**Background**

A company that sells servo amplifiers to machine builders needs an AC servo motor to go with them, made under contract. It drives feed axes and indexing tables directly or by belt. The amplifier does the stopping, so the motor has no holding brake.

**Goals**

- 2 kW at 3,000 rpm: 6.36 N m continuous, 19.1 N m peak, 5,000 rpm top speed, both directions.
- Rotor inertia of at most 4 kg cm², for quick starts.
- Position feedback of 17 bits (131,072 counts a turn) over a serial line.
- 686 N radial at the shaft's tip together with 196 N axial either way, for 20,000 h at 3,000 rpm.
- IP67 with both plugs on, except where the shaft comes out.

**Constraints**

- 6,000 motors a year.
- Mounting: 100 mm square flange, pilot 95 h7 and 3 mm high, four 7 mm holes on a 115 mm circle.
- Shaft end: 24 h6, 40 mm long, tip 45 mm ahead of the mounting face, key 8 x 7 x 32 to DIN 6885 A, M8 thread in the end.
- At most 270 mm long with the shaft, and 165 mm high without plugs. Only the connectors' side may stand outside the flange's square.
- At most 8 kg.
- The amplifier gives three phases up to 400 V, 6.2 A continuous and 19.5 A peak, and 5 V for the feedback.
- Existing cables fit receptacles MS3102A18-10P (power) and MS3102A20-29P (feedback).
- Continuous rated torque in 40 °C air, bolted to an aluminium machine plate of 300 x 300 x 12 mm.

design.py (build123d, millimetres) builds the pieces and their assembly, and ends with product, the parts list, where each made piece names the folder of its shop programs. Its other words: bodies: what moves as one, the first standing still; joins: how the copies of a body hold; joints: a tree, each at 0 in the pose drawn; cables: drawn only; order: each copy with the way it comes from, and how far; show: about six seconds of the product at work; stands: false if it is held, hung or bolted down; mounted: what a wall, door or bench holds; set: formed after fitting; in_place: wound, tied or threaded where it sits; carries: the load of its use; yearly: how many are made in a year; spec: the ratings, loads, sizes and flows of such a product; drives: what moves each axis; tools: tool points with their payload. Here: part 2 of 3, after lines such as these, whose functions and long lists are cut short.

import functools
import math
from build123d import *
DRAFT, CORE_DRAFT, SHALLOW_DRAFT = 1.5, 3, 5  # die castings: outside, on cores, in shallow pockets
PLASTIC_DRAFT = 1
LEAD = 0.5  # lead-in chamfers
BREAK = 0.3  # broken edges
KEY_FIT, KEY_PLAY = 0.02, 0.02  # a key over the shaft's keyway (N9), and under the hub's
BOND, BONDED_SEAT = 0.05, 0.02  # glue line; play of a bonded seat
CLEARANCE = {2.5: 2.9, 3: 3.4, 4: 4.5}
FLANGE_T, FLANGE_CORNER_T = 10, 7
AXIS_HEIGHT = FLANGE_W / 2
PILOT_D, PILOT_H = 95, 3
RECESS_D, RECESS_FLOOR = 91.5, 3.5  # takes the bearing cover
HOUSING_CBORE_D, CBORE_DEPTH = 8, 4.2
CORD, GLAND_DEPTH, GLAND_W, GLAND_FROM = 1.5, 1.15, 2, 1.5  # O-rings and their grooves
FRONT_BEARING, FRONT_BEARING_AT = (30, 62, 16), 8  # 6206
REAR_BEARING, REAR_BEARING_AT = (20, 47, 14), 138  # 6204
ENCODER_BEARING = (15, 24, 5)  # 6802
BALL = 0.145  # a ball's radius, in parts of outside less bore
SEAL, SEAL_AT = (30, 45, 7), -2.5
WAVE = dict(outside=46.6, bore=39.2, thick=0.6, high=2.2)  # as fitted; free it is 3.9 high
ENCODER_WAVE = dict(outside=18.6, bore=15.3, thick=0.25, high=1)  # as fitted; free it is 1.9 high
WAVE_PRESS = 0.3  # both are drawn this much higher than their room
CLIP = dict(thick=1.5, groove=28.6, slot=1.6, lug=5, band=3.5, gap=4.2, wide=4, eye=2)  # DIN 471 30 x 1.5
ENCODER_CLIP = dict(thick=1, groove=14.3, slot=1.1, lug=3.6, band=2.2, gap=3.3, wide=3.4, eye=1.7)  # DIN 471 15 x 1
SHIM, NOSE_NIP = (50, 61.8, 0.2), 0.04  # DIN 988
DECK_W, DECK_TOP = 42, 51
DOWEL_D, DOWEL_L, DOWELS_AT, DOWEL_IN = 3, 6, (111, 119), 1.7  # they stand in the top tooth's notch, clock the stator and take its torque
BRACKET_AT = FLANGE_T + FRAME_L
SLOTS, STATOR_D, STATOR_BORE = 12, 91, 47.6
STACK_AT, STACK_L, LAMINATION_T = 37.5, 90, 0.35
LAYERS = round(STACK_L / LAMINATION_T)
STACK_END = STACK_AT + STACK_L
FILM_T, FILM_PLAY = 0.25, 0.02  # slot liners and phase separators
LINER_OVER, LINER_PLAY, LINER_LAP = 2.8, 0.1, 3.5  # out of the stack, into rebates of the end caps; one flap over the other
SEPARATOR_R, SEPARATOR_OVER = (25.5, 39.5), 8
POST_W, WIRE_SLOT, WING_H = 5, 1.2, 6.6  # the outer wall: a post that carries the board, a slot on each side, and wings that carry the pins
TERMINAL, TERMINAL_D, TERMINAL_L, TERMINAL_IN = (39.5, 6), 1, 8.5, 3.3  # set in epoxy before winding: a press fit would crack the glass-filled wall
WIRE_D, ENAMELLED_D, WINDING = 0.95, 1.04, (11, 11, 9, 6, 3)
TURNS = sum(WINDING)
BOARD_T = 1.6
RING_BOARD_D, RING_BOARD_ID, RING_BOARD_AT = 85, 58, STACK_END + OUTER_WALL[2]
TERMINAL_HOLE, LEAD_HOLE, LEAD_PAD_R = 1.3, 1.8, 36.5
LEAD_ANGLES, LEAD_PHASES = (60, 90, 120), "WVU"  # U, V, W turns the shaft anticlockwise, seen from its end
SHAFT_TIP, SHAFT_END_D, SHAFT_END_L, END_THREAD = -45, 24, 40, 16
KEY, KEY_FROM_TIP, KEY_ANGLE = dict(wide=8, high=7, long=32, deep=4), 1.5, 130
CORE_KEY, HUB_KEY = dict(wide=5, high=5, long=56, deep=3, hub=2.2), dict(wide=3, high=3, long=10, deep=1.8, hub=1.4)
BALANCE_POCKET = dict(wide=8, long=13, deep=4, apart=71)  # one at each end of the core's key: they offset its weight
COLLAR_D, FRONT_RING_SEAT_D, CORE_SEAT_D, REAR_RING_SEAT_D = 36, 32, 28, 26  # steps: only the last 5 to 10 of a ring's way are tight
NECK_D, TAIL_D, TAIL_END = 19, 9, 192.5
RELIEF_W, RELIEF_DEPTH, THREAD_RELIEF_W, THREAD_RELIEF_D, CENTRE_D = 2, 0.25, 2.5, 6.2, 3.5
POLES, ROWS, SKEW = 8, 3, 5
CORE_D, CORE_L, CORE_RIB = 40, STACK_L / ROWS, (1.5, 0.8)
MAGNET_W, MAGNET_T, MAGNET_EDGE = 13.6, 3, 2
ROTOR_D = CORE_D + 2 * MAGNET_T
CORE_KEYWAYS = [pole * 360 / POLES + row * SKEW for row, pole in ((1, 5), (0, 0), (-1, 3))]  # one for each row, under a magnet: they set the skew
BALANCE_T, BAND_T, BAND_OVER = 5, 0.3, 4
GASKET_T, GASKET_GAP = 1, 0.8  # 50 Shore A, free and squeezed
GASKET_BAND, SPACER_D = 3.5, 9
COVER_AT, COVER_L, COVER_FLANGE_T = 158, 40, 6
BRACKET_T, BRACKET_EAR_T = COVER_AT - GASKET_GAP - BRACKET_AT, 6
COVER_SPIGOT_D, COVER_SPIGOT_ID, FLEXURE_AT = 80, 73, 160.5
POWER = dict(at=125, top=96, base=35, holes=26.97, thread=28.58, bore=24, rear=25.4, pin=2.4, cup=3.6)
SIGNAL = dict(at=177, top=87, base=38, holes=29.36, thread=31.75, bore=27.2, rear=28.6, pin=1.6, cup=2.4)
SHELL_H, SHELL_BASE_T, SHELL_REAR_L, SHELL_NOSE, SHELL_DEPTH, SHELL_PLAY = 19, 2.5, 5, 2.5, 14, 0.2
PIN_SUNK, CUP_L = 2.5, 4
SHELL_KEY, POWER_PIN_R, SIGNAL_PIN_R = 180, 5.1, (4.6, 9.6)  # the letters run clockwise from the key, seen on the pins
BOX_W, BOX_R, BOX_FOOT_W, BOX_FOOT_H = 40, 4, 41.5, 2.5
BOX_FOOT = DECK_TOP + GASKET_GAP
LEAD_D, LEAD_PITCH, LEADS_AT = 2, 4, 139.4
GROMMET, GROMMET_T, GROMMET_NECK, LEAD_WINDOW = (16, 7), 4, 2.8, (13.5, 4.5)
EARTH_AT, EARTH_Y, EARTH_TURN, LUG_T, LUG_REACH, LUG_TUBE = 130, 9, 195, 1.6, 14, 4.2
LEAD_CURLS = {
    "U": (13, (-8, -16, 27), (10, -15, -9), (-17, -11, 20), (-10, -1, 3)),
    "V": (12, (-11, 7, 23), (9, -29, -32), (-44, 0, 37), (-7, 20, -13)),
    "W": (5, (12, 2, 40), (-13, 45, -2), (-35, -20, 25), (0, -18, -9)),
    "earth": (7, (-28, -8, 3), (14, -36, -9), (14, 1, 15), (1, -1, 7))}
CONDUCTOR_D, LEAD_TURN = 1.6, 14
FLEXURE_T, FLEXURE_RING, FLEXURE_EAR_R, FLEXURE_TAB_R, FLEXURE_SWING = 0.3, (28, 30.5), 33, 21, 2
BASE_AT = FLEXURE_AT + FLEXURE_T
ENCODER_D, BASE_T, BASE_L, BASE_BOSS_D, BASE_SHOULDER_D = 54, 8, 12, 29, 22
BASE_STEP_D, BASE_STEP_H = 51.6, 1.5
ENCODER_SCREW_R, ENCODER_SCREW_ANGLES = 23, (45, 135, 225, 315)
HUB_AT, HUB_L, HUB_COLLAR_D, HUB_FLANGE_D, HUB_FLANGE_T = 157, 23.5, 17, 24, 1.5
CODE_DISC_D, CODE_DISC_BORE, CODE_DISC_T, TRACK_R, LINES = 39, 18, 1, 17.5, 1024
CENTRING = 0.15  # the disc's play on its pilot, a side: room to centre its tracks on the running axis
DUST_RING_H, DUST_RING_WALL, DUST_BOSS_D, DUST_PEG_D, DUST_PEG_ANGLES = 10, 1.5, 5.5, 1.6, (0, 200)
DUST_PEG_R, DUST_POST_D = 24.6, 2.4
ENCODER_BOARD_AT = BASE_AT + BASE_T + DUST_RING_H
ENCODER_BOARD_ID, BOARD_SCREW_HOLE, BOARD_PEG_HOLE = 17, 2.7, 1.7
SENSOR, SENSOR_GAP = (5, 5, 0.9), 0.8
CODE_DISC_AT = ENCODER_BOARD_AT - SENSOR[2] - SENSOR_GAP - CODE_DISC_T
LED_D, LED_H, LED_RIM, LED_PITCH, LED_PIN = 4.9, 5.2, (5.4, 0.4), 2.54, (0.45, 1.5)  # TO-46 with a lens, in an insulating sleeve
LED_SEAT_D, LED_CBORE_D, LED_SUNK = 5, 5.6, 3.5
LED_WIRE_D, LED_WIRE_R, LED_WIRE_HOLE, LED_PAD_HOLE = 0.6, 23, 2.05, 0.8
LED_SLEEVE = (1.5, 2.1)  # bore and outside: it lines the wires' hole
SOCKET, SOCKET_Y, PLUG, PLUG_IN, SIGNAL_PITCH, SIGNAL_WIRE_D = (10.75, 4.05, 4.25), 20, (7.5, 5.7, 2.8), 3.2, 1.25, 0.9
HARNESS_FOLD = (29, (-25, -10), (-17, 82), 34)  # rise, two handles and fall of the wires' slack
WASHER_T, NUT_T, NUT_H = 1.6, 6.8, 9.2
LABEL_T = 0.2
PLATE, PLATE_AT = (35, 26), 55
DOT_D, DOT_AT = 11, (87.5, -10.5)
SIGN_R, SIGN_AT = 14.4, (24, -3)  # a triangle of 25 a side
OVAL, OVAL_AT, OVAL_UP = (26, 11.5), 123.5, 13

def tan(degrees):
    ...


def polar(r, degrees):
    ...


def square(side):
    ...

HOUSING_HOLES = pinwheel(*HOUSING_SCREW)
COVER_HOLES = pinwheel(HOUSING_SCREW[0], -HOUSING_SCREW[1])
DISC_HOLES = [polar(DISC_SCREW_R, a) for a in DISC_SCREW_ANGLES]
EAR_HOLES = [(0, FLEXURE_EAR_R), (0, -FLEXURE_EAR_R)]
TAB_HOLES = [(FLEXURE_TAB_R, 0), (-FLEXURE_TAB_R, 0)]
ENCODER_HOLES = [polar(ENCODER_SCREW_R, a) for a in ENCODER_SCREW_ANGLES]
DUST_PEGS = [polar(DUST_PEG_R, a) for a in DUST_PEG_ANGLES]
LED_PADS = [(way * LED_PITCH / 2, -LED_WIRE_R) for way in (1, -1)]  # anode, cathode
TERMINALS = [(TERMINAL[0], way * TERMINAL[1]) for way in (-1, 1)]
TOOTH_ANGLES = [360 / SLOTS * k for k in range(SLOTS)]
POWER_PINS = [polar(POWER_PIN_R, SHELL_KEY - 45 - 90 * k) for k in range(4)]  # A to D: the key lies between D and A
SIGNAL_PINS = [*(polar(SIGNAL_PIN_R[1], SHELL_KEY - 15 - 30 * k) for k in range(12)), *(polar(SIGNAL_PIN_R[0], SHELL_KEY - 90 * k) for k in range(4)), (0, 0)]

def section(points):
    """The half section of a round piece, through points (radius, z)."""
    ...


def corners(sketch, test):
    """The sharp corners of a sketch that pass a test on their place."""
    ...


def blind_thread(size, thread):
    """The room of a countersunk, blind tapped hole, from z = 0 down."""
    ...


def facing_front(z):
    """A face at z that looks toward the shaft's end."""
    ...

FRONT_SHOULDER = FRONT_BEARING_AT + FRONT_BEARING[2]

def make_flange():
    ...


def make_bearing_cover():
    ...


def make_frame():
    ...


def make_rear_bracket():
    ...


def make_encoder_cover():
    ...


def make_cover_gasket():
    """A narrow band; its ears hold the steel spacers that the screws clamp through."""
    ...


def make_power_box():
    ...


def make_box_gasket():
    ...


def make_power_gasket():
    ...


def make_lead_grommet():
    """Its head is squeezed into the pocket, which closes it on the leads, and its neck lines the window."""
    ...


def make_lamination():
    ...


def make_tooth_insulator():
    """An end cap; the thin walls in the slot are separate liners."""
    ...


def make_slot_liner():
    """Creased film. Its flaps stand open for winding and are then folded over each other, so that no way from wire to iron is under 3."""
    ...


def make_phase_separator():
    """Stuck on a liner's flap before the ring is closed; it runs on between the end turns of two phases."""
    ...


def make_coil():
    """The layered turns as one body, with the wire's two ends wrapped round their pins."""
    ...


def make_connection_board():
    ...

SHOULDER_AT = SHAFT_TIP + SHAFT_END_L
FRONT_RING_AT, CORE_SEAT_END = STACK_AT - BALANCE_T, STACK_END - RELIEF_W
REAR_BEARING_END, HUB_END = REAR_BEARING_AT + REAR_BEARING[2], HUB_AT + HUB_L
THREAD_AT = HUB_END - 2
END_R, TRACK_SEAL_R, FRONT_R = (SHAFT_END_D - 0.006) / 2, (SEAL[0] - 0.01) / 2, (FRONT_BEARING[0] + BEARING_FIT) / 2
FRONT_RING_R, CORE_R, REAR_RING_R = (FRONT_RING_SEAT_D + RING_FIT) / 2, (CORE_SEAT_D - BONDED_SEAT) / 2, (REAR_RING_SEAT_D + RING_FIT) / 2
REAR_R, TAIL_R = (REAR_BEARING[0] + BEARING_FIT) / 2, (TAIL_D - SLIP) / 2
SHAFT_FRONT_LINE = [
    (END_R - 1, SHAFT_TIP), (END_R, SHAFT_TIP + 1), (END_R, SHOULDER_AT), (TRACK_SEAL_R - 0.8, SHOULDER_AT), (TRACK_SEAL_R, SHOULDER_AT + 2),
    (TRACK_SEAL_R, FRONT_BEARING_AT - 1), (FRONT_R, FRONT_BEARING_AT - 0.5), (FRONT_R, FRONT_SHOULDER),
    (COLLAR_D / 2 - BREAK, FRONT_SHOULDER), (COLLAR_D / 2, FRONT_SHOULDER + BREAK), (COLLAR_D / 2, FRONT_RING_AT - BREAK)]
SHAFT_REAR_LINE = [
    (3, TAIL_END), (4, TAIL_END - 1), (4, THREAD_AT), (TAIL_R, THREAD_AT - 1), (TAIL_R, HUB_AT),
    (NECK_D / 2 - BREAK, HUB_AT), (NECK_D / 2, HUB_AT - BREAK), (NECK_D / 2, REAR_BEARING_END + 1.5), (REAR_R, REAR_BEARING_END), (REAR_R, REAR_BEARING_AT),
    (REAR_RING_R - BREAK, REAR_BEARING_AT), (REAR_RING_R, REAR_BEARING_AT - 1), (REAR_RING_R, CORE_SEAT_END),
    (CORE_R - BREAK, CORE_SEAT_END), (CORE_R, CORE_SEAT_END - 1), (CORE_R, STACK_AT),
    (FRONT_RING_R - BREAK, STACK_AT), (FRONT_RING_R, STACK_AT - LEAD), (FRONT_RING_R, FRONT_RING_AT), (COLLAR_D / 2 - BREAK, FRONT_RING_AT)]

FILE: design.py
# root radius, front edge, width
SHAFT_FRONT_GROOVES = [(END_R - RELIEF_DEPTH, SHOULDER_AT - RELIEF_W, RELIEF_W), (CLIP["groove"] / 2, FRONT_BEARING_AT - CLIP["slot"], CLIP["slot"]), (FRONT_R - RELIEF_DEPTH, FRONT_SHOULDER - RELIEF_W, RELIEF_W)]
SHAFT_REAR_GROOVES = [
    (THREAD_RELIEF_D / 2, THREAD_AT, THREAD_RELIEF_W),
    *[(r - RELIEF_DEPTH, at, RELIEF_W) for r, at in ((TAIL_R, HUB_AT), (REAR_R, REAR_BEARING_AT), (REAR_RING_R, CORE_SEAT_END), (CORE_R, STACK_AT), (FRONT_RING_R, FRONT_RING_AT))]]
# key, its floor's distance from the axis, its middle
KEYWAYS = [(key, d / 2 - key["deep"], at) for key, d, at in (
    (KEY, SHAFT_END_D, SHAFT_TIP + KEY_FROM_TIP + KEY["long"] / 2), (CORE_KEY, CORE_SEAT_D, STACK_AT + STACK_L / 2), (HUB_KEY, TAIL_D, (HUB_AT + THREAD_AT) / 2))]
BALANCE_FLOOR = CORE_SEAT_D / 2 - BALANCE_POCKET["deep"]
BALANCE_POCKETS_AT = [STACK_AT + (STACK_L + way * BALANCE_POCKET["apart"]) / 2 for way in (-1, 1)]


def make_shaft():
    with BuildPart() as shaft:
        revolve(section([(0, SHAFT_TIP), *SHAFT_FRONT_LINE, *reversed(SHAFT_REAR_LINE), (CENTRE_D / 2, TAIL_END), (0, TAIL_END - CENTRE_D / 2 / tan(30))]), Axis.Z)
        for root, edge, width in SHAFT_FRONT_GROOVES + SHAFT_REAR_GROOVES:
            revolve(section([(root, edge), (root + 2, edge), (root + 2, edge + width), (root, edge + width)]), Axis.Z, mode=Mode.SUBTRACT)
        with Locations(facing_front(SHAFT_TIP)):
            add(blind_thread(8, END_THREAD), mode=Mode.SUBTRACT)
        for key, floor, at in KEYWAYS:
            with BuildSketch(Plane.YZ.offset(floor)), Locations((0, at)):
                SlotOverall(key["long"], key["wide"] - KEY_FIT, rotation=90)
            extrude(amount=key["high"], mode=Mode.SUBTRACT)
        with BuildSketch(Plane.YZ.offset(BALANCE_FLOOR)), Locations(*[(0, at) for at in BALANCE_POCKETS_AT]):
            SlotOverall(BALANCE_POCKET["long"], BALANCE_POCKET["wide"], rotation=90)
        extrude(amount=BALANCE_POCKET["deep"], mode=Mode.SUBTRACT)
    return shaft.part


def rotor_core_outline():
    with BuildSketch() as core:
        Circle(CORE_D / 2)
        with PolarLocations(CORE_D / 2, POLES, 180 / POLES):
            RectangleRounded(2 * CORE_RIB[1], CORE_RIB[0], 0.4)
    return core.sketch


def rotor_core_bore(radius):
    with BuildSketch() as bore:
        Circle(radius)
        with Locations(*[Rot(0, 0, a) for a in CORE_KEYWAYS]):
            RectangleRounded(CORE_SEAT_D / 2 + CORE_KEY["hub"], CORE_KEY["wide"] + KEY_PLAY, BREAK, align=(Align.MIN, Align.CENTER))
    return bore.sketch


def make_rotor_core():
    """Slides over the key and is bonded."""
    r = CORE_SEAT_D / 2
    with BuildPart() as core:
        extrude(rotor_core_outline(), amount=CORE_L)
        extrude(rotor_core_bore(r), amount=CORE_L, mode=Mode.SUBTRACT)
        revolve(section([(0, 0), (r + LEAD, 0), (r, LEAD), (r, CORE_L - LEAD), (r + LEAD, CORE_L), (0, CORE_L)]), Axis.Z, mode=Mode.SUBTRACT)
    return core.part


def make_magnet():
    seat, y = CORE_D / 2 + BOND, MAGNET_W / 2
    foot = math.sqrt(seat**2 - y**2)
    with BuildPart() as magnet:
        with BuildSketch():
            with BuildLine():
                ThreePointArc((foot, -y), (seat, 0), (foot, y))
                Line((foot, y), (foot + MAGNET_EDGE, y))
                ThreePointArc((foot + MAGNET_EDGE, y), (ROTOR_D / 2, 0), (foot + MAGNET_EDGE, -y))
                Line((foot + MAGNET_EDGE, -y), (foot, -y))
            make_face()
        extrude(amount=CORE_L - 2 * BOND)
    return magnet.part


def make_balance_ring(bore=REAR_RING_SEAT_D):
    with BuildPart() as ring:
        Cylinder(ROTOR_D / 2 - BOND, BALANCE_T, align=(Align.CENTER, Align.CENTER, Align.MIN))
        Hole(bore / 2)
        chamfer(ring.edges().filter_by(GeomType.CIRCLE), BREAK)
    return ring.part


def make_front_balance_ring():
    return make_balance_ring(FRONT_RING_SEAT_D)


def make_rotor_band():
    with BuildPart() as band:
        Cylinder(ROTOR_D / 2 + BAND_T, STACK_L + 2 * BAND_OVER, align=(Align.CENTER, Align.CENTER, Align.MIN))
        Hole(ROTOR_D / 2)
    return band.part


# ---- Encoder ----

BEARING_R, BEARING_W = (ENCODER_BEARING[1] + BONDED_SEAT) / 2, ENCODER_BEARING[2]
BASE_LINE = [
    (BASE_BOSS_D / 2 - BREAK, BASE_L), (BASE_BOSS_D / 2, BASE_L - BREAK), (BASE_BOSS_D / 2, BASE_T), (BASE_STEP_D / 2 - BREAK, BASE_T), (BASE_STEP_D / 2, BASE_T - BREAK),
    (BASE_STEP_D / 2, BASE_T - BASE_STEP_H - 0.5), (ENCODER_D / 2, BASE_T - BASE_STEP_H - 0.5), (ENCODER_D / 2, 0)]
BASE_BORE_LINE = [
    (BEARING_R + BREAK, BASE_L), (BEARING_R, BASE_L - BREAK), (BEARING_R, BASE_L - BEARING_W), (BASE_SHOULDER_D / 2, BASE_L - BEARING_W),
    (BASE_SHOULDER_D / 2, BEARING_W), (BEARING_R, BEARING_W), (BEARING_R, BREAK), (BEARING_R + BREAK, 0)]
HUB_R, HUB_SHOULDER, HUB_SEAT = (ENCODER_BEARING[0] - BONDED_SEAT) / 2, BASE_AT + BASE_L - HUB_AT, CODE_DISC_AT - HUB_AT
HUB_CLIP_AT, DISC_PILOT_R = BASE_AT - ENCODER_WAVE["high"] - ENCODER_CLIP["thick"], CODE_DISC_BORE / 2 - CENTRING
HUB_GROOVE = (ENCODER_CLIP["groove"] / 2, HUB_CLIP_AT - HUB_AT, ENCODER_CLIP["slot"])
HUB_FRONT_LINE = [
    (HUB_R - BREAK, 0), (HUB_R, LEAD), (HUB_R, HUB_SHOULDER), (HUB_COLLAR_D / 2, HUB_SHOULDER), (HUB_COLLAR_D / 2, HUB_SEAT - HUB_FLANGE_T),
    (HUB_FLANGE_D / 2, HUB_SEAT - HUB_FLANGE_T), (HUB_FLANGE_D / 2, HUB_SEAT)]
HUB_REAR_LINE = [
    (HUB_R - BREAK, HUB_L), (HUB_R, HUB_L - BREAK), (HUB_R, HUB_SEAT + CODE_DISC_T), (DISC_PILOT_R - BREAK, HUB_SEAT + CODE_DISC_T),
    (DISC_PILOT_R, HUB_SEAT + CODE_DISC_T - BREAK), (DISC_PILOT_R, HUB_SEAT), (HUB_FLANGE_D / 2, HUB_SEAT)]


def make_encoder_base():
    with BuildPart() as base:
        revolve(section([*BASE_LINE, *reversed(BASE_BORE_LINE)]), Axis.Z)
        with Locations(*ENCODER_HOLES, *TAB_HOLES):
            Hole(1.25)
        with Locations(facing_front(0)):
            with Locations((0, TRACK_R)):
                CounterBoreHole(LED_SEAT_D / 2, LED_CBORE_D / 2, LED_SUNK)
            with Locations((0, LED_WIRE_R)):
                Hole(LED_WIRE_HOLE / 2)
    return base.part


def make_encoder_hub():
    bore, (root, edge, width) = TAIL_D / 2, HUB_GROOVE
    with BuildPart() as hub:
        revolve(section([*HUB_FRONT_LINE, *HUB_REAR_LINE[-2::-1], (bore + BREAK, HUB_L), (bore, HUB_L - BREAK), (bore, BREAK), (bore + BREAK, 0)]), Axis.Z)
        revolve(section([(root, edge), (root + 1, edge), (root + 1, edge + width), (root, edge + width)]), Axis.Z, mode=Mode.SUBTRACT)
        Box(bore + HUB_KEY["hub"], HUB_KEY["wide"] + KEY_PLAY, HUB_L, align=(Align.MIN, Align.CENTER, Align.MIN), mode=Mode.SUBTRACT)
    return hub.part


def make_code_disc():
    with BuildPart() as disc:
        Cylinder(CODE_DISC_D / 2, CODE_DISC_T, align=(Align.CENTER, Align.CENTER, Align.MIN))
        Hole(CODE_DISC_BORE / 2)
        chamfer(disc.edges().filter_by(GeomType.CIRCLE), 0.2)
    return disc.part


def make_encoder_led():
    """z = 0 is the face of its rim that seats; the leads are cropped."""
    r, (rim, thick) = LED_D / 2, LED_RIM
    with BuildPart() as led:
        revolve(section([(0, -thick), (rim / 2, -thick), (rim / 2, 0), (r, 0), (r, LED_H - thick, 1.5), (0, LED_H - thick)]), Axis.Z)
        with BuildSketch(facing_front(-thick)), GridLocations(LED_PITCH, 0, 2, 1):
            Circle(LED_PIN[0] / 2)
        extrude(amount=LED_PIN[1])
    return led.part


def make_dust_ring():
    outer, lean, skirt = ENCODER_D / 2, DUST_RING_H * tan(PLASTIC_DRAFT), BASE_STEP_D / 2 + 0.1
    with BuildPart() as ring:
        revolve(section([(0, 0), (skirt, 0), (skirt + 0.03, -BASE_STEP_H), (outer - 0.03, -BASE_STEP_H), (outer, 0), (outer - lean, DUST_RING_H), (0, DUST_RING_H)]), Axis.Z)
        with BuildSketch() as room:
            Circle(outer - DUST_RING_WALL - lean)
            for r, wide, angles in ((ENCODER_SCREW_R, DUST_BOSS_D, ENCODER_SCREW_ANGLES), (DUST_PEG_R, DUST_POST_D, DUST_PEG_ANGLES)):
                with Locations(*[Rot(0, 0, a) * Pos(r + 2, 0) for a in angles]):
                    SlotCenterToCenter(4, wide, mode=Mode.SUBTRACT)
            fillet(corners(room.sketch_local, lambda p: True), 0.5)
        extrude(amount=DUST_RING_H, taper=PLASTIC_DRAFT, mode=Mode.SUBTRACT)
        with BuildSketch(Plane.XY.offset(DUST_RING_H)), Locations(*DUST_PEGS):
            Circle(DUST_PEG_D / 2)
        extrude(amount=BOARD_T, taper=SHALLOW_DRAFT)
        with Locations(*ENCODER_HOLES):
            Cone(CLEARANCE[2.5] / 2 + lean / 2, CLEARANCE[2.5] / 2, DUST_RING_H, align=(Align.CENTER, Align.CENTER, Align.MIN), mode=Mode.SUBTRACT)
    return ring.part


def make_flexure():
    """Stiff against turning, soft along the axis, and narrow enough to follow the hub's runout. Its slots, 2 degrees each way, take up what the keys and dowels leave of the commutation angle."""
    inner, outer = FLEXURE_RING
    with BuildPart() as flexure:
        with BuildSketch() as flat:
            Circle(outer)
            RectangleRounded(12, 2 * FLEXURE_EAR_R + 7, 3)
            Circle(inner, mode=Mode.SUBTRACT)
            for x, _ in TAB_HOLES:
                with Locations((x + math.copysign(2.5, x), 0)):
                    SlotOverall(12, 7)
            fillet(corners(flat.sketch_local, lambda p: True), 1)
            with Locations(*TAB_HOLES):
                Circle(CLEARANCE[2.5] / 2, mode=Mode.SUBTRACT)
            with Locations(*EAR_HOLES):
                SlotCenterToCenter(FLEXURE_SWING, CLEARANCE[3], mode=Mode.SUBTRACT)
        extrude(amount=FLEXURE_T)
    return flexure.part


def make_encoder_board():
    with BuildPart() as board:
        with BuildSketch():
            Circle(ENCODER_D / 2)
            Circle(ENCODER_BOARD_ID / 2, mode=Mode.SUBTRACT)
            with Locations(*ENCODER_HOLES):
                Circle(BOARD_SCREW_HOLE / 2, mode=Mode.SUBTRACT)
            with Locations(*DUST_PEGS):
                Circle(BOARD_PEG_HOLE / 2, mode=Mode.SUBTRACT)
            with Locations(*LED_PADS):
                Circle(LED_PAD_HOLE / 2, mode=Mode.SUBTRACT)
        extrude(amount=BOARD_T)
    return board.part


def make_optical_sensor():
    with BuildPart() as sensor:
        Box(*SENSOR, align=(Align.CENTER, Align.CENTER, Align.MAX))
    return sensor.part


def plug_body(play):
    """The plug's housing with its key; y = 0 is the socket's mouth."""
    with BuildPart() as body:
        with Locations((0, -PLUG_IN, SOCKET[2] / 2 - 0.2)):
            Box(PLUG[0] + play, PLUG[1], PLUG[2] + play, align=(Align.CENTER, Align.MIN, Align.CENTER))
            with Locations((0, 0, PLUG[2] / 2)):
                Box(2 + play, PLUG[1], 0.8 + play, align=(Align.CENTER, Align.MIN, Align.CENTER))
    return body.part


def make_encoder_socket():
    with BuildPart() as socket:
        Box(*SOCKET, align=(Align.CENTER, Align.MAX, Align.MIN))
        add(plug_body(0), mode=Mode.SUBTRACT)
    return socket.part


def make_encoder_plug():
    with BuildPart() as plug:
        add(plug_body(0.02))
    return plug.part


# ---- Labels ----


def make_rating_plate():
    with BuildPart() as label:
        with BuildSketch():
            RectangleRounded(*PLATE, 1.5)
        extrude(amount=LABEL_T)
    return label.part


def make_voltage_label():
    with BuildPart() as label:
        with BuildSketch():
            SlotOverall(*OVAL)
        extrude(amount=LABEL_T)
    return label.part


def make_hot_surface_sign():
    with BuildPart() as label:
        with BuildSketch() as flat:
            RegularPolygon(SIGN_R, 3)
            fillet(flat.vertices(), 1.5)
        extrude(amount=LABEL_T)
    return label.part


def make_inspection_dot():
    with BuildPart() as label:
        with BuildSketch():
            Circle(DOT_D / 2)
        extrude(amount=LABEL_T)
    return label.part


# ---- Bought parts ----


def make_shell(size):
    """z = 0 is the underside of the square base."""
    top, r = SHELL_BASE_T + SHELL_H, size["thread"] / 2
    with BuildPart() as shell:
        with BuildSketch():
            RectangleRounded(size["base"], size["base"], 3.5)
            with Locations(*square(size["holes"])):
                Circle(1.6, mode=Mode.SUBTRACT)
        extrude(amount=SHELL_BASE_T)
        revolve(section([
            (0, -SHELL_REAR_L), (size["rear"] / 2 - LEAD, -SHELL_REAR_L), (size["rear"] / 2, LEAD - SHELL_REAR_L), (size["rear"] / 2, SHELL_BASE_T), (r, SHELL_BASE_T),
            (r, top - SHELL_NOSE - 0.8), (r - 1.1, top - SHELL_NOSE), (r - 1.1, top - LEAD), (r - 1.1 - LEAD, top), (0, top)]), Axis.Z)
        with Locations((0, 0, top)):
            CounterBoreHole(size["rear"] / 2 - 1.5, size["bore"] / 2, SHELL_DEPTH)
        add(make_insert(size), mode=Mode.SUBTRACT)
        with Locations((*polar(size["bore"] / 2, SHELL_KEY), top - SHELL_DEPTH)):  # the key
            Box(2, 2, SHELL_DEPTH - 1, align=(Align.CENTER, Align.CENTER, Align.MIN))
    return shell.part


def make_insert(size, pins=()):
    """Its rib sits in a groove of the shell, and it closes round the pins' collars."""
    r, top = size["rear"] / 2 - 1.5, SHELL_BASE_T + SHELL_H - SHELL_DEPTH
    with BuildPart() as insert:
        revolve(section([(0, -SHELL_REAR_L), (r, -SHELL_REAR_L), (r, 0), (r + 0.7, 0), (r + 0.7, SHELL_BASE_T), (r, SHELL_BASE_T), (r, top), (0, top)]), Axis.Z)
        for at in pins:
            add(Pos(*at) * make_pin(size), mode=Mode.SUBTRACT)
    return insert.part


def make_pin(size):
    r, cup, tip, end = size["pin"] / 2, size["cup"] / 2, SHELL_BASE_T + SHELL_H - PIN_SUNK, -SHELL_REAR_L - CUP_L
    with BuildPart() as pin:
        revolve(section([
            (0, tip), (r, tip, 0.9 * r), (r, SHELL_BASE_T), (cup, SHELL_BASE_T), (cup, 0), (r, 0), (r, -SHELL_REAR_L),
            (cup, -SHELL_REAR_L), (cup, end), (cup - 0.4, end), (cup - 0.4, end + CUP_L - 1), (0, end + CUP_L - 1)]), Axis.Z)
    return pin.part


def make_shell_gasket(size):
    with BuildPart() as gasket:
        with BuildSketch():
            RectangleRounded(size["base"], size["base"], 3.5)
            Circle(size["rear"] / 2 + 0.1, mode=Mode.SUBTRACT)
            with Locations(*square(size["holes"])):
                Circle(1.6, mode=Mode.SUBTRACT)
        extrude(amount=GASKET_T)
    return gasket.part


def make_inner_ring(bore, outside, width):
    r, land, edge = bore / 2, bore / 2 + 0.16 * (outside - bore), min(1, width / 16)
    with BuildPart() as ring:
        revolve(section([(r + edge, 0), (land, 0), (land, width), (r + edge, width), (r, width - edge), (r, edge)]), Axis.Z)
        with Locations((0, 0, width / 2)):
            Torus((bore + outside) / 4, BALL * (outside - bore) + 0.01, mode=Mode.SUBTRACT)
    return ring.part


def make_outer_ring(bore, outside, width):
    """With its two seals, and its balls and cage as one ring."""
    r, lip, land, edge = outside / 2, bore / 2 + 0.16 * (outside - bore) + 0.1, outside / 2 - 0.16 * (outside - bore), min(1, width / 16)
    pitch, ball, seal = (bore + outside) / 4, BALL * (outside - bore), BREAK + width / 14
    with BuildPart() as ring:
        revolve(section([
            (lip, BREAK), (land, BREAK), (land, 0), (r - edge, 0), (r, edge), (r, width - edge), (r - edge, width), (land, width), (land, width - BREAK), (lip, width - BREAK),
            (lip, width - seal), (land, width - seal), (land, seal), (lip, seal)]), Axis.Z)
        with Locations((0, 0, width / 2)):
            Torus(pitch, ball)
    return ring.part


def make_shaft_seal():
    r, h, w = SEAL[0] / 2, (SEAL[1] - SEAL[0]) / 2, SEAL[2]
    case = [(0.93, 0), (1, 0.1), (1, 0.9), (0.93, 1), (0.76, 1), (0.72, 0.95), (0.72, 0.28)]
    lips = [(0.3, 0.28), (0.25, 0.42), (0.3, 0.56), (0.3, 0.76), (0.36, 0.8), (0.36, 0.88), (0.3, 0.95), (0.23, 0.95), (0, 0.72), (0.205, 0.28), (0.21, 0.18), (0, 0.1), (0, 0.04), (0.22, 0)]
    with BuildPart() as seal:
        revolve(section([*[(r + a * h, b * w) for a, b in case], *[(r + a * w, b * w) for a, b in lips]]), Axis.Z)
        with Locations((0, 0, 0.66 * w)):
            Torus(r + 0.34 * w, 0.07 * w)  # the garter spring
    return seal.part


def make_o_ring(bore):
    with BuildPart() as ring:
        Torus((bore + CORD) / 2, CORD / 2)
    return ring.part


def make_wave_washer(size):
    wave = (size["high"] + WAVE_PRESS - size["thick"]) / 2
    rims = [Edge.make_spline([(*polar(d / 2, a), wave + wave * math.cos(math.radians(3 * a))) for a in range(0, 360, 10)], periodic=True) for d in (size["bore"], size["outside"])]
    with BuildPart() as washer:
        extrude(Face.make_surface_from_curves(*rims), amount=size["thick"], dir=(0, 0, 1))
    return washer.part


def make_circlip(size):
    inner, lug, band, gap, wide, eye = size["groove"] / 2, *(size[k] for k in ("lug", "band", "gap", "wide", "eye"))
    across = (gap + wide) / 2
    with BuildPart() as clip:
        with BuildSketch() as flat:
            with Locations((0, 0.2 * band)):
                Circle(inner + 0.8 * band)
            with Locations((-across, -0.6 * inner), (across, -0.6 * inner)):
                Rectangle(wide, inner + lug, align=(Align.CENTER, Align.MAX))
            Circle(inner + lug, mode=Mode.INTERSECT)
            Circle(inner, mode=Mode.SUBTRACT)
            Rectangle(gap, inner + 2 * lug, align=(Align.CENTER, Align.MAX), mode=Mode.SUBTRACT)
            fillet(flat.vertices(), 0.15 * band)
            with Locations(*[(way * across, -math.sqrt((inner + lug - eye) ** 2 - across**2)) for way in (1, -1)]):
                Circle(eye / 2, mode=Mode.SUBTRACT)
        extrude(amount=size["thick"])
    return clip.part


def make_key(size):
    with BuildPart() as key:
        with BuildSketch():
            SlotOverall(size["long"], size["wide"])
        extrude(amount=size["high"])
        chamfer(key.edges().group_by(Axis.Z)[0] + key.edges().group_by(Axis.Z)[-1], BREAK)
    return key.part


def make_dowel(d, length):
    with BuildPart() as pin:
        Cylinder(d / 2, length, align=(Align.CENTER, Align.CENTER, Align.MIN))
        chamfer(pin.edges().filter_by(GeomType.CIRCLE), BREAK)
    return pin.part


def make_cap_screw(length):
    """ISO 4762 M4."""
    with BuildPart() as screw:
        revolve(section([(0, -length), (1.55, -length), (2, 0.48 - length), (2, 0), (3.5, 0), (3.5, 3.6), (3.15, 4), (0, 4)]), Axis.Z)
        with BuildSketch(Plane.XY.offset(4)):
            RegularPolygon(1.5, 6, major_radius=False)
        extrude(amount=-2.2, mode=Mode.SUBTRACT)
    return screw.part


def make_pan_screw(size, length):
    """ISO 7045."""
    head, high = {2.5: (5, 2.1), 3: (5.6, 2.4), 4: (8, 3.1)}[size]
    with BuildPart() as screw:
        revolve(section([(0, -length), (0.38 * size, -length), (size / 2, 0.12 * size - length), (size / 2, 0), (head / 2, 0), (head / 2, high, 0.55 * high), (0, high)]), Axis.Z)
        with BuildSketch(Plane.XY.offset(high)):
            for angle in (0, 90):
                Rectangle(0.52 * head, 0.2 * size, rotation=angle)
        extrude(amount=-0.55 * high, mode=Mode.SUBTRACT)
    return screw.part


def make_washer(bore, outside, thick):
    with BuildPart() as washer:
        Cylinder(outside / 2, thick, align=(Align.CENTER, Align.CENTER, Align.MIN))
        Hole(bore / 2)
    return washer.part


def make_nut():
    """ISO 7040 M8, with its nylon insert."""
    with BuildPart() as nut:
        with BuildSketch():
            RegularPolygon(6.5, 6, major_radius=False)
        extrude(amount=NUT_T)
        revolve(section([(4, 0), (6.5, 0), (7.6, 0.8), (7.6, NUT_T - 0.8), (6.5, NUT_T), (4, NUT_T)]), Axis.Z, mode=Mode.INTERSECT)
        revolve(section([(4, NUT_T), (6.1, NUT_T), (6.1, NUT_H, 0.9), (4, NUT_H)]), Axis.Z)
    return nut.part


def make_earth_lug():
    palm, barrel = 8, 7
    with BuildPart() as lug:
        with BuildSketch():
            Circle(palm / 2)
            Rectangle(palm / 2 + 0.1, palm, align=(Align.MIN, Align.CENTER))
            Circle(2.15, mode=Mode.SUBTRACT)
        extrude(amount=LUG_T)
        with BuildSketch(Plane.YZ.offset(palm / 2)), Locations((0, LUG_T / 2)):
            RectangleRounded(palm, LUG_T, 0.3)
        with BuildSketch(Plane.YZ.offset(LUG_REACH - barrel)), Locations((0, LUG_TUBE / 2)):
            RectangleRounded(LUG_TUBE, LUG_TUBE, LUG_TUBE / 2 - 0.02)
        loft()
        with BuildSketch(Plane.YZ.offset(LUG_REACH - barrel)), Locations((0, LUG_TUBE / 2)):
            Circle(LUG_TUBE / 2)
            Circle(1.3, mode=Mode.SUBTRACT)
        extrude(amount=barrel)
    return lug.part


# ---- Places ----


def on_axis(x, turn=0):
    """On the motor's axis, x behind the mounting face, with z toward the rear."""
    return Location(Plane((x, 0, AXIS_HEIGHT), x_dir=(0, 1, 0), z_dir=(1, 0, 0))) * Rot(0, 0, turn)


def on_top(x, height, y=0):
    """Upright, x behind the mounting face and height above the axis."""
    return Pos(x, y, AXIS_HEIGHT + height)


FLIP = Rot(180, 0, 0)
SUNK = (GASKET_T - GASKET_GAP) / 2
POWER_SEAT, SIGNAL_SEAT = (size["top"] - SHELL_H - SHELL_BASE_T for size in (POWER, SIGNAL))
FRONT_CORD_BORE, REAR_CORD_BORE, DISC_CORD_BORE = 88, 86, 61
ROW_PLACES = [(STACK_AT + row * CORE_L, KEY_ANGLE - keyway) for row, keyway in enumerate(CORE_KEYWAYS)]

if __name__ == "__main__":
    lamination, insulator, liner, coil = make_lamination(), make_tooth_insulator(), make_slot_liner(), make_coil()
    separator, spacer = make_phase_separator(), make_washer(4.3, SPACER_D, GASKET_GAP)
    core, magnet = make_rotor_core(), make_magnet()
    dowel, terminal_pin = make_dowel(DOWEL_D, DOWEL_L), make_dowel(TERMINAL_D, TERMINAL_L)
    key, core_key, hub_key = (on_axis(at, KEY_ANGLE) * Pos(floor, 0) * Rot(0, 90, 0) for _, floor, at in KEYWAYS)
    housing_screw, cover_screw, short_screw = make_cap_screw(16), make_cap_screw(14), make_cap_screw(10)
    box_screw, pedestal_screw, ear_screw = make_pan_screw(3, 30), make_pan_screw(3, 8), make_pan_screw(3, 6)
    tab_screw, board_screw = make_pan_screw(2.5, 6), make_pan_screw(2.5, 16)
    small_inner, small_outer = make_inner_ring(*ENCODER_BEARING), make_outer_ring(*ENCODER_BEARING)
    power_pin, signal_pin = make_pin(POWER), make_pin(SIGNAL)
    power, signal = on_top(POWER["at"], POWER_SEAT), on_top(SIGNAL["at"], SIGNAL_SEAT)
    earth = on_top(EARTH_AT, DECK_TOP, EARTH_Y)
    socket = on_axis(ENCODER_BOARD_AT + BOARD_T) * Pos(0, SOCKET_Y + SOCKET[1] / 2)
    encoder_bearings = [on_axis(BASE_AT), on_axis(BASE_AT + BASE_L - BEARING_W)]

    assembly = Compound(children=[
        on_axis(FLANGE_T) * make_frame(),  # Frame-1

        on_axis(0) * make_flange(),  # Flange-1
        on_axis(0) * make_bearing_cover(),  # Bearing cover-1
        on_axis(BRACKET_AT) * make_rear_bracket(),  # Rear bracket-1
        on_axis(COVER_AT) * make_encoder_cover(),  # Encoder cover-1
        on_axis(COVER_AT - GASKET_GAP - SUNK) * make_cover_gasket(),  # Cover gasket-1
        *[on_axis(COVER_AT - GASKET_GAP) * Pos(*p) * spacer for p in COVER_HOLES],  # Gasket spacer
        on_axis(FLANGE_T + GLAND_FROM + GLAND_W / 2) * make_o_ring(FRONT_CORD_BORE),  # Flange O-ring-1
        on_axis(BRACKET_AT - GLAND_FROM - GLAND_W / 2) * make_o_ring(REAR_CORD_BORE),  # Bracket O-ring-1
        on_axis(RECESS_FLOOR + GLAND_W / 2) * make_o_ring(DISC_CORD_BORE),  # Bearing cover O-ring-1
        on_axis(FRONT_BEARING_AT - SHIM[2]) * make_washer(*SHIM),  # Bearing shim-1
        on_axis(SEAL_AT) * make_shaft_seal(),  # Shaft seal-1
        *[on_axis(CBORE_DEPTH) * Pos(*p) * FLIP * housing_screw for p in HOUSING_HOLES],  # Housing screw
        *[on_axis(BRACKET_AT + BRACKET_EAR_T) * Pos(*p) * housing_screw for p in HOUSING_HOLES],  # Housing screw
        *[on_axis(CBORE_DEPTH - PILOT_H) * Pos(*p) * FLIP * short_screw for p in DISC_HOLES],  # Bearing cover screw
        *[on_axis(COVER_AT + COVER_FLANGE_T) * Pos(*p) * cover_screw for p in COVER_HOLES],  # Cover screw

        *[on_axis(STACK_END - (LAYERS - k) * LAMINATION_T, a) * lamination for a in TOOTH_ANGLES for k in range(LAYERS)],  # Lamination
        *[place * insulator for a in TOOTH_ANGLES for place in (on_axis(STACK_AT, a) * FLIP, on_axis(STACK_END, a))],  # Tooth insulator
        *[place * liner for a in TOOTH_ANGLES for place in (on_axis(STACK_AT - LINER_OVER, a), on_axis(STACK_END + LINER_OVER, a) * FLIP)],  # Slot liner
        *[on_axis(STACK_END + WING_H - TERMINAL_IN, a) * Pos(*p) * terminal_pin for a in TOOTH_ANGLES for p in TERMINALS],  # Terminal pin
        *[on_axis(STACK_AT, a) * coil for a in TOOTH_ANGLES],  # Coil
        *[on_axis(STACK_AT + STACK_L / 2, a + 180 / SLOTS) * Pos(sum(SEPARATOR_R) / 2, FILM_T / 2) * Rot(90, 0, 0) * separator for a in TOOTH_ANGLES],  # Phase separator
        on_axis(RING_BOARD_AT) * make_connection_board(),  # Connection board-1
        *[on_top(x, STATOR_D / 2 - DOWEL_IN) * dowel for x in DOWELS_AT],  # Stator dowel

        on_axis(0, KEY_ANGLE) * make_shaft(),  # Shaft-1
        key * make_key(KEY),  # Key-1
        core_key * make_key(CORE_KEY),  # Core key-1
        hub_key * make_key(HUB_KEY),  # Hub key-1
        *[on_axis(x, a) * core for x, a in ROW_PLACES],  # Rotor core
        *[on_axis(x + BOND, a + k * 360 / POLES) * magnet for x, a in ROW_PLACES for k in range(POLES)],  # Magnet
        on_axis(FRONT_RING_AT) * make_front_balance_ring(),  # Front balance ring-1
        on_axis(STACK_END) * make_balance_ring(),  # Balance ring-1
        on_axis(STACK_AT - BAND_OVER) * make_rotor_band(),  # Rotor band-1
        on_axis(FRONT_BEARING_AT) * make_inner_ring(*FRONT_BEARING),  # Front bearing inner ring-1
        on_axis(FRONT_BEARING_AT) * make_outer_ring(*FRONT_BEARING),  # Front bearing outer ring-1
        on_axis(FRONT_BEARING_AT - CLIP["thick"]) * make_circlip(CLIP),  # Circlip-1
        on_axis(REAR_BEARING_AT) * make_inner_ring(*REAR_BEARING),  # Rear bearing inner ring-1
        on_axis(REAR_BEARING_AT) * make_outer_ring(*REAR_BEARING),  # Rear bearing outer ring-1
        on_axis(REAR_BEARING_END - WAVE_PRESS / 2) * make_wave_washer(WAVE),  # Wave washer-1

        on_axis(BASE_AT) * make_encoder_base(),  # Encoder base-1
        on_axis(HUB_AT, KEY_ANGLE) * make_encoder_hub(),  # Encoder hub-1
        *[place * small_inner for place in encoder_bearings],  # Encoder bearing inner ring
        *[place * small_outer for place in encoder_bearings],  # Encoder bearing outer ring
        on_axis(BASE_AT - ENCODER_WAVE["high"] - WAVE_PRESS / 2) * make_wave_washer(ENCODER_WAVE),  # Encoder wave washer-1
        on_axis(HUB_CLIP_AT) * make_circlip(ENCODER_CLIP),  # Encoder circlip-1
        on_axis(BASE_AT + LED_SUNK) * Pos(0, -TRACK_R) * make_encoder_led(),  # Encoder LED-1
        on_axis(BASE_AT) * Pos(0, -LED_WIRE_R) * make_washer(*LED_SLEEVE, BASE_T),  # Wire sleeve-1
        on_axis(CODE_DISC_AT) * make_code_disc(),  # Code disc-1
        on_axis(BASE_AT + BASE_T) * make_dust_ring(),  # Dust ring-1
        on_axis(ENCODER_BOARD_AT) * make_encoder_board(),  # Encoder board-1
        on_axis(ENCODER_BOARD_AT) * Pos(0, -TRACK_R) * make_optical_sensor(),  # Optical sensor-1
        socket * make_encoder_socket(),  # Encoder socket-1
        socket * make_encoder_plug(),  # Encoder plug-1
        *[on_axis(ENCODER_BOARD_AT + BOARD_T) * Pos(*p) * board_screw for p in ENCODER_HOLES],  # Board screw
        on_axis(FLEXURE_AT) * make_flexure(),  # Flexure-1
        *[on_axis(FLEXURE_AT) * Pos(*p) * FLIP * tab_screw for p in TAB_HOLES],  # Flexure screw
        *[on_axis(BASE_AT) * Pos(*p) * ear_screw for p in EAR_HOLES],  # Encoder screw
        on_axis(HUB_END) * make_washer(8.4, 16, WASHER_T),  # Hub washer-1
        on_axis(HUB_END + WASHER_T) * make_nut(),  # Hub nut-1

        on_top(LEADS_AT, DECK_TOP - GROMMET_T) * make_lead_grommet(),  # Lead grommet-1
        earth * Rot(0, 0, EARTH_TURN) * make_earth_lug(),  # Earth terminal-1
        earth * Pos(0, 0, LUG_T) * make_washer(4.1, 7, 1.2),  # Earth lock washer-1
        earth * Pos(0, 0, LUG_T + 1.2) * short_screw,  # Earth screw-1
        on_top(POWER["at"], DECK_TOP - SUNK) * make_box_gasket(),  # Box gasket-1
        on_top(POWER["at"], BOX_FOOT) * make_power_box(),  # Power box-1
        power * Pos(0, 0, SUNK - GASKET_T) * make_power_gasket(),  # Power gasket-1
        power * make_shell(POWER),  # Power receptacle-1
        power * make_insert(POWER, POWER_PINS),  # Power insert-1
        *[power * Pos(*p) * power_pin for p in POWER_PINS],  # Power pin
        *[power * Pos(*p, SHELL_BASE_T) * box_screw for p in square(POWER["holes"])],  # Power box screw
        signal * Pos(0, 0, SUNK - GASKET_T) * make_shell_gasket(SIGNAL),  # Signal gasket-1
        signal * make_shell(SIGNAL),  # Signal receptacle-1
        signal * make_insert(SIGNAL, SIGNAL_PINS),  # Signal insert-1
        *[signal * Pos(*p) * signal_pin for p in SIGNAL_PINS],  # Signal pin
        *[signal * Pos(*p, SHELL_BASE_T) * pedestal_screw for p in square(SIGNAL["holes"])],  # Pedestal screw

        on_top(PLATE_AT, DECK_TOP) * make_rating_plate(),  # Rating plate-1
        on_top(DOT_AT[0], DECK_TOP, DOT_AT[1]) * make_inspection_dot(),  # Inspection dot-1
        on_top(SIGN_AT[0], DECK_TOP, SIGN_AT[1]) * Rot(0, 0, 90) * make_hot_surface_sign(),  # Hot surface sign-1
        on_top(OVAL_AT, BOX_FOOT, -BOX_W / 2) * Rot(90 - DRAFT, 0, 0) * Pos(0, OVAL_UP) * make_voltage_label(),  # Voltage label-1
    ])


def copies(name, count, first=1):
    return [f"{name}-{k}" for k in range(first, first + count)]


def place(x, y, height):
    return [x, y, AXIS_HEIGHT + height]


def made(folder, material, finish):
    return {"folder": folder, "material": material, "finish": finish}


def bought(name, material, finish, grams, **more):
    return {"bought": name, "material": material, "finish": finish, "grams": grams, **more}


def put(names, way=None, travel=20):
    return {"put": names if isinstance(names, list) else [names], **({"from": way, "travel": travel} if way else {})}


FRONT, REAR, UP = [-1, 0, 0], [1, 0, 0], [0, 0, 1]
BLACK, CASTING = "black paint", "aluminium A380"
SEAL_RUBBER = "rubber HNBR"  # the frame runs over 100 C at rated load
POWER_NAME = "box receptacle MS3102A18-10P, 4 pins, 500 V, 23 A"
SIGNAL_NAME = "box receptacle MS3102A20-29P, 17 pins, 13 A"
STACKS = [copies("Lamination", LAYERS, 1 + k * LAYERS) for k in range(SLOTS)]
MAGNETS = copies("Magnet", ROWS * POLES)
KEYS, RINGS = ["Key-1", "Core key-1", "Hub key-1"], ["Front balance ring-1", "Balance ring-1"]


def outward(angle):
    return [0, *polar(1, angle)]


def segment_steps(k):
    """The die stacks and interlocks a tooth's sheets, and gives out one rigid pack. This is insulated, pinned and wound on its own."""
    stack, angle = STACKS[k], TOOTH_ANGLES[k]
    return [
        put(stack[0]), *[put(sheet, REAR, 2) for sheet in stack[1:]],
        put(f"Slot liner-{2 * k + 1}", outward(angle + 90), 10), put(f"Slot liner-{2 * k + 2}", outward(angle - 90), 10),
        put(f"Tooth insulator-{2 * k + 1}", FRONT, 10), put(f"Tooth insulator-{2 * k + 2}", REAR, 10), put(copies("Terminal pin", 2, 2 * k + 1), REAR, 10),
        {"put": [f"Coil-{k + 1}"], "in_place": "wound"}, put(f"Phase separator-{k + 1}", outward(angle + 180 / SLOTS + 90), 10)]


def segment_joins(k):
    stack, pins = STACKS[k], copies("Terminal pin", 2, 2 * k + 1)
    return [
        *[[a, b, "crimp"] for a, b in zip(stack, stack[1:])],  # the dimples, clinched in the die
        # A shrink fit over the whole stack, with epoxy in the notches and seams. It grips the ring, and no one sheet all round
        *[[sheet, "Frame-1", "glue"] for sheet in (stack[0], stack[-1])],
        # the impregnating resin
        *[[f"{name}-{2 * k + 1 + end}", stack[-end], "glue"] for name in ("Tooth insulator", "Slot liner") for end in (0, 1)],
        *[[f"Coil-{k + 1}", f"Tooth insulator-{2 * k + 1 + end}", "glue"] for end in (0, 1)],
        [f"Phase separator-{k + 1}", f"Slot liner-{2 * k + 1}", "glue"],
        *[[pin, other, how] for pin in pins for other, how in ((f"Tooth insulator-{2 * k + 2}", "glue"), (f"Coil-{k + 1}", "solder"), ("Connection board-1", "solder"))]]


def cable(d, finish, *stretches):
    """Through points on Bezier curves, each given by its handles."""
    through = []
    for handles in stretches:
        curve = Edge.make_bezier(*handles)
        count = math.ceil(curve.length / 4)
        for k in range(bool(through), count + 1):
            through.append(["housing", *([round(v, 2) for v in vector] for vector in (curve.position_at(k / count), curve.tangent_at(k / count)))])
    return {"d": d, "finish": finish, "through": through}


def curl(name, start, way, pin):
    """A lead's slack, from where it starts in the box to the solder cup of a pin."""
    straight, *handles = LEAD_CURLS[name]
    x, y = POWER_PINS["ABCD".index(pin)]
    inside = [place(POWER["at"] + a, b, DECK_TOP + c) for a, b, c in handles]
    return [start, Vector(start) + straight * Vector(way), *inside, place(POWER["at"] + x, y, POWER_SEAT - SHELL_REAR_L - CUP_L)]


def phase_lead(phase, pin, colour):
    """Its bare end in the connection board, and its way behind the board and through the grommet."""
    row = 1 - LEAD_PHASES.index(phase)
    pad, y = polar(LEAD_PAD_R, LEAD_ANGLES[1 - row]), row * LEAD_PITCH
    start, neck, mouth = place(LEADS_AT, *pad), DECK_TOP - GROMMET_T - GROMMET_NECK, place(LEADS_AT, y, DECK_TOP)
    turn = [place(LEADS_AT, pad[0] - row * (LEAD_TURN - 4), pad[1] - 3), place(LEADS_AT, y, neck - LEAD_TURN)] if row else []
    return [
        cable(CONDUCTOR_D, "tin", [place(RING_BOARD_AT, *pad), start]),
        cable(LEAD_D, f"{colour} plastic", [start, *turn, place(LEADS_AT, y, neck)], [place(LEADS_AT, y, neck), mouth], curl(phase, mouth, UP, pin))]


def earth_lead(pin):
    way = polar(1, EARTH_TURN)
    start = place(EARTH_AT + LUG_REACH * way[0], EARTH_Y + LUG_REACH * way[1], DECK_TOP + LUG_TUBE / 2)
    return cable(LEAD_D, "green plastic", curl("earth", start, way, pin))


def signal_wire(slot, pin, colour):
    """From the encoder's plug to a solder cup, folded so that it is plugged in with the cover held 40 off."""
    x, y, mouth = ENCODER_BOARD_AT + BOARD_T + SOCKET[2] / 2 - 0.2, slot * SIGNAL_PITCH, SOCKET_Y + SOCKET[1] / 2 + PLUG[1] - PLUG_IN
    cup, (px, py) = SIGNAL_SEAT - SHELL_REAR_L - CUP_L, SIGNAL_PINS["ABCDEFGHJKLMNPRST".index(pin)]
    rise, *fold, fall = HARNESS_FOLD
    fanned = [place(SIGNAL["at"] + a, (k + 2) * y, height) for k, (a, height) in enumerate(fold)]
    return cable(SIGNAL_WIRE_D, f"{colour} plastic", [place(x, y, mouth), place(x, y, mouth + rise), *fanned, *(place(SIGNAL["at"] + px, py, z) for z in (cup - fall, cup))])


def led_wire(pad, colour):
    """From a lead of the LED, round and through the sleeve in the base, and past the disc to its pad in the board."""
    y, close, lead = pad[0], math.copysign(LED_WIRE_D / 2 + 0.05, pad[0]), BASE_AT + LED_SUNK - LED_RIM[1] - LED_PIN[1]
    front, back, bow = place(BASE_AT + 1, close, -LED_WIRE_R), place(BASE_AT + BASE_T, close, -LED_WIRE_R), BASE_AT - 2.4
    return cable(
        LED_WIRE_D, f"{colour} plastic", [place(lead, y, -TRACK_R), place(bow, y, -TRACK_R), place(bow, close, -LED_WIRE_R), front], [front, back],
        [back, place(BASE_AT + BASE_L, close, -LED_WIRE_R), place(CODE_DISC_AT, *pad), place(ENCODER_BOARD_AT + BOARD_T, *pad)])


product = {
    "name": "AC servo motor, 2 kW, 400 V, 3000 rpm",
    "yearly": 6000,
    "pieces": {
        "Frame": made("frame", "aluminium 6063-T6", BLACK),
        "Flange": made("flange", CASTING, BLACK),  # its mounting face and fits are masked and stay bright
        "Bearing cover": made("bearing_cover", CASTING, "aluminium"),
        "Rear bracket": made("rear_bracket", CASTING, BLACK),
        "Encoder cover": made("encoder_cover", CASTING, BLACK),
        "Power box": made("power_box", CASTING, BLACK),
        "Cover gasket": made("cover_gasket", SEAL_RUBBER, "black rubber"),
        "Box gasket": made("box_gasket", SEAL_RUBBER, "black rubber"),
        "Power gasket": made("power_gasket", SEAL_RUBBER, "black rubber"),
        "Lead grommet": made("lead_grommet", SEAL_RUBBER, "black rubber"),
        "Lamination": made("lamination", "electrical steel M270-35A", "steel"),
        "Tooth insulator": made("tooth_insulator", "PPS-GF40", "#d9c9a3 plastic"),
        "Slot liner": {**made("slot_liner", "PPSU", "#e6cf9a plastic"), "set": True},
        "Phase separator": made("phase_separator", "PPSU", "#e6cf9a plastic"),
        "Connection board": made("connection_board", "FR4", "green plastic"),
        "Shaft": made("shaft", "steel C45", "bright steel"),
        "Rotor core": made("rotor_core", "sintered steel", "steel"),
        "Front balance ring": made("front_balance_ring", "aluminium 7075-T6", "aluminium"),
        "Balance ring": made("balance_ring", "aluminium 7075-T6", "aluminium"),
        "Encoder base": made("encoder_base", "aluminium 6061-T6", "aluminium"),
        "Encoder hub": made("encoder_hub", "stainless steel 303", "stainless steel"),
        "Dust ring": made("dust_ring", "PBT-GF30", "black plastic"),
        "Flexure": made("flexure", "stainless spring steel 301", "stainless steel"),
        "Encoder board": made("encoder_board", "FR4", "green plastic"),
        "Rating plate": made("rating_plate", "PET", "#dfe1e4 plastic"),
        "Voltage label": made("voltage_label", "PET", "#1f6fb5 plastic"),
        "Inspection dot": made("inspection_dot", "PET", "#8fd3ee plastic"),
        "Hot surface sign": bought("hot-surface warning label ISO 7010 W017, polyester, 25 mm triangle", "PET", "#f4c20d plastic", 0.07),
        "Coil": bought(f"enamelled copper wire {WIRE_D} mm, grade 2, class 180, {TURNS} turns", "copper", "copper", 58),
        "Terminal pin": bought(f"pointed bobbin terminal pin {TERMINAL_D} x {TERMINAL_L}, tinned", "copper, tinned", "tin", 0.06),
        "Stator dowel": {"bought": f"ISO2338 {DOWEL_D}x{DOWEL_L}"},
        "Magnet": bought("sintered NdFeB arc magnet N48SH, 13.6 x 3 x 30, nickel plated", "NdFeB", "nickel", 8.1),
        "Rotor band": bought("aramid cord, wound wet with epoxy", "aramid cord", "#c9b55a plastic", 6),
        "Front bearing inner ring": bought("ball bearing 6206-2RZ, 30 x 62 x 16", "bearing steel 100Cr6", "bright steel", 62),
        "Front bearing outer ring": bought("ball bearing 6206-2RZ, 30 x 62 x 16", "bearing steel 100Cr6", "bright steel", 138),
        "Rear bearing inner ring": {"bought": "BEARING 6204", "grams": 32},
        "Rear bearing outer ring": {"bought": "BEARING 6204", "grams": 74},
        "Encoder bearing inner ring": {"bought": "BEARING 6802"},
        "Encoder bearing outer ring": {"bought": "BEARING 6802"},
        "Shaft seal": bought("rotary shaft seal 30 x 45 x 7, type AS, FKM", "rubber FKM", "black rubber", 14),
        "Flange O-ring": {"bought": f"ORING {FRONT_CORD_BORE}x{CORD}", "material": SEAL_RUBBER},
        "Bracket O-ring": {"bought": f"ORING {REAR_CORD_BORE}x{CORD}", "material": SEAL_RUBBER},
        "Bearing cover O-ring": {"bought": f"ORING {DISC_CORD_BORE}x{CORD}", "material": SEAL_RUBBER},
        "Wave washer": bought("wave spring washer for bearing 6204, 46.6 x 39.2 x 0.6, 90 N", "spring steel", "bright steel", 2.3, flexible=True),
        "Circlip": bought("shaft circlip DIN 471 30 x 1.5, groove 28.6 x 1.6", "spring steel", "blackened spring steel", 3.2, flexible=True),
        "Bearing shim": bought("shim ring 50 x 62 x 0.2, steel, DIN 988", "steel", "bright steel", 1.6),
        "Encoder wave washer": bought("wave spring washer for bearing 626, 18.6 x 15.3 x 0.25, 25 N", "spring steel", "bright steel", 0.17, flexible=True),
        "Encoder circlip": bought("shaft circlip DIN 471 15 x 1, groove 14.3 x 1.1", "spring steel", "blackened spring steel", 0.7, flexible=True),
        "Key": bought("parallel key DIN6885 A 8 x 7 x 32, steel C45", "steel C45", "bright steel", 13.3),
        "Core key": bought("parallel key DIN6885 A 5 x 5 x 56, steel C45", "steel C45", "bright steel", 10.7),
        "Hub key": bought("parallel key DIN6885 A 3 x 3 x 10, steel C45", "steel C45", "bright steel", 0.65),
        "Code disc": bought(f"chrome-on-glass code disc 39-{LINES}N for iC-PN3924, {CODE_DISC_D} x {CODE_DISC_BORE} x {CODE_DISC_T}, three nonius tracks", "glass", "chrome", 2.3),
        "Optical sensor": bought("phased-array nonius encoder chip iC-Haus iC-PN3924, optoQFN32 5 x 5, 5 V 15 mA", "epoxy", "black plastic", 0.07),
        "Encoder LED": bought("collimated infrared LED iC-Haus iC-TL85, 850 nm, TO-46 with lens, 1.5 V 20 mA", "steel", "nickel", 0.3),
        "Wire sleeve": bought(f"silicone insulating sleeving, bore {LED_SLEEVE[0]}, wall 0.3, cut {BASE_T} long", "silicone", "white rubber", 0.02),
        "Encoder socket": bought("JST GH side-entry socket SM05B-GHS-TB, 5 pins, 1 A", "PA9T", "#efe9d8 plastic", 0.3),
        "Encoder plug": bought("JST GH keyed plug GHR-05V-S, 5 pins, 1 A", "PBT", "white plastic", 0.15),
        "Power receptacle": bought(POWER_NAME, "aluminium", "#1f1e19 paint", 18),
        "Power insert": bought(POWER_NAME, "diallyl phthalate", "black plastic", 7),
        "Power pin": bought(POWER_NAME, "brass", "silver", 1.2),
        "Signal receptacle": bought(SIGNAL_NAME, "aluminium", "#23251f paint", 21),
        "Signal insert": bought(SIGNAL_NAME, "diallyl phthalate", "black plastic", 9),
        "Signal pin": bought(SIGNAL_NAME, "brass", "silver", 0.5),
        "Signal gasket": bought("flange gasket for MIL-DTL-5015 shell size 20, cut to order from 1 mm HNBR sheet, 50 Shore A", SEAL_RUBBER, "black rubber", 0.9),  # squeezed a fifth by 0.6 N m on its screws
        "Earth terminal": bought("bare ring terminal 2.5 mm2, M4", "copper, tinned", "tin", 1.2),
        "Earth lock washer": bought("spring lock washer M4, DIN 7980, square section, 4.1 x 7 x 1.2", "zinc steel", "zinc steel", 0.2),
        # The screws are set with medium threadlocker, which is no piece
        "Earth screw": {"bought": "ISO4762 M4x10", "finish": "zinc steel"},
        "Housing screw": {"bought": "ISO4762 M4x16", "finish": "blackened steel"},
        "Bearing cover screw": {"bought": "ISO4762 M4x10", "finish": "blackened steel"},
        "Cover screw": {"bought": "ISO4762 M4x14", "finish": "blackened steel"},
        # 0.9 N m gives 6 kN on the four; the stiffer of the two gaskets takes 3.1 kN of it, and the stops bear the rest
        "Power box screw": {"bought": "ISO7045 M3x30", "material": "zinc steel", "finish": "brass"},  # yellow passivated zinc
        "Pedestal screw": {"bought": "ISO7045 M3x8", "finish": "zinc steel"},
        "Encoder screw": {"bought": "ISO7045 M3x6"},
        "Flexure screw": {"bought": "ISO7045 M2.5x6"},
        "Board screw": {"bought": "ISO7045 M2.5x16"},
        "Gasket spacer": {"bought": "ISO7089 M4"},
        "Hub washer": {"bought": "ISO7089 M8"},
        "Hub nut": {"bought": "ISO7040 M8"},
    },
    "bodies": {
        "housing": ["Frame-1"],
        "rotor": [
            "Shaft-1", *KEYS, *copies("Rotor core", ROWS), *MAGNETS, *RINGS, "Rotor band-1", "Circlip-1", "Front bearing inner ring-1", "Rear bearing inner ring-1",
            "Encoder hub-1", *copies("Encoder bearing inner ring", 2), "Encoder wave washer-1", "Encoder circlip-1", "Code disc-1", "Hub washer-1", "Hub nut-1"],
    },
    "joints": [{"name": "shaft", "type": "hinge", "on": "housing", "moves": "rotor", "at": place(FRONT_BEARING_AT + FRONT_BEARING[2] / 2, 0, 0), "axis": REAR}],
    # Direct drive by all coils and magnets: 160 turns a phase, 1.12 N m per ampere. Both torques hold with the magnets at 120 C.
    "drives": [{"joint": "shaft", "by": ["Coil-1", "Magnet-1"], "rated": 6.36, "peak": 19.1, "speed": 30000, "brake": False}],
    "tools": [{"on": "Shaft-1", "at": place(SHAFT_TIP, 0, 0), "payload_kg": 70}],
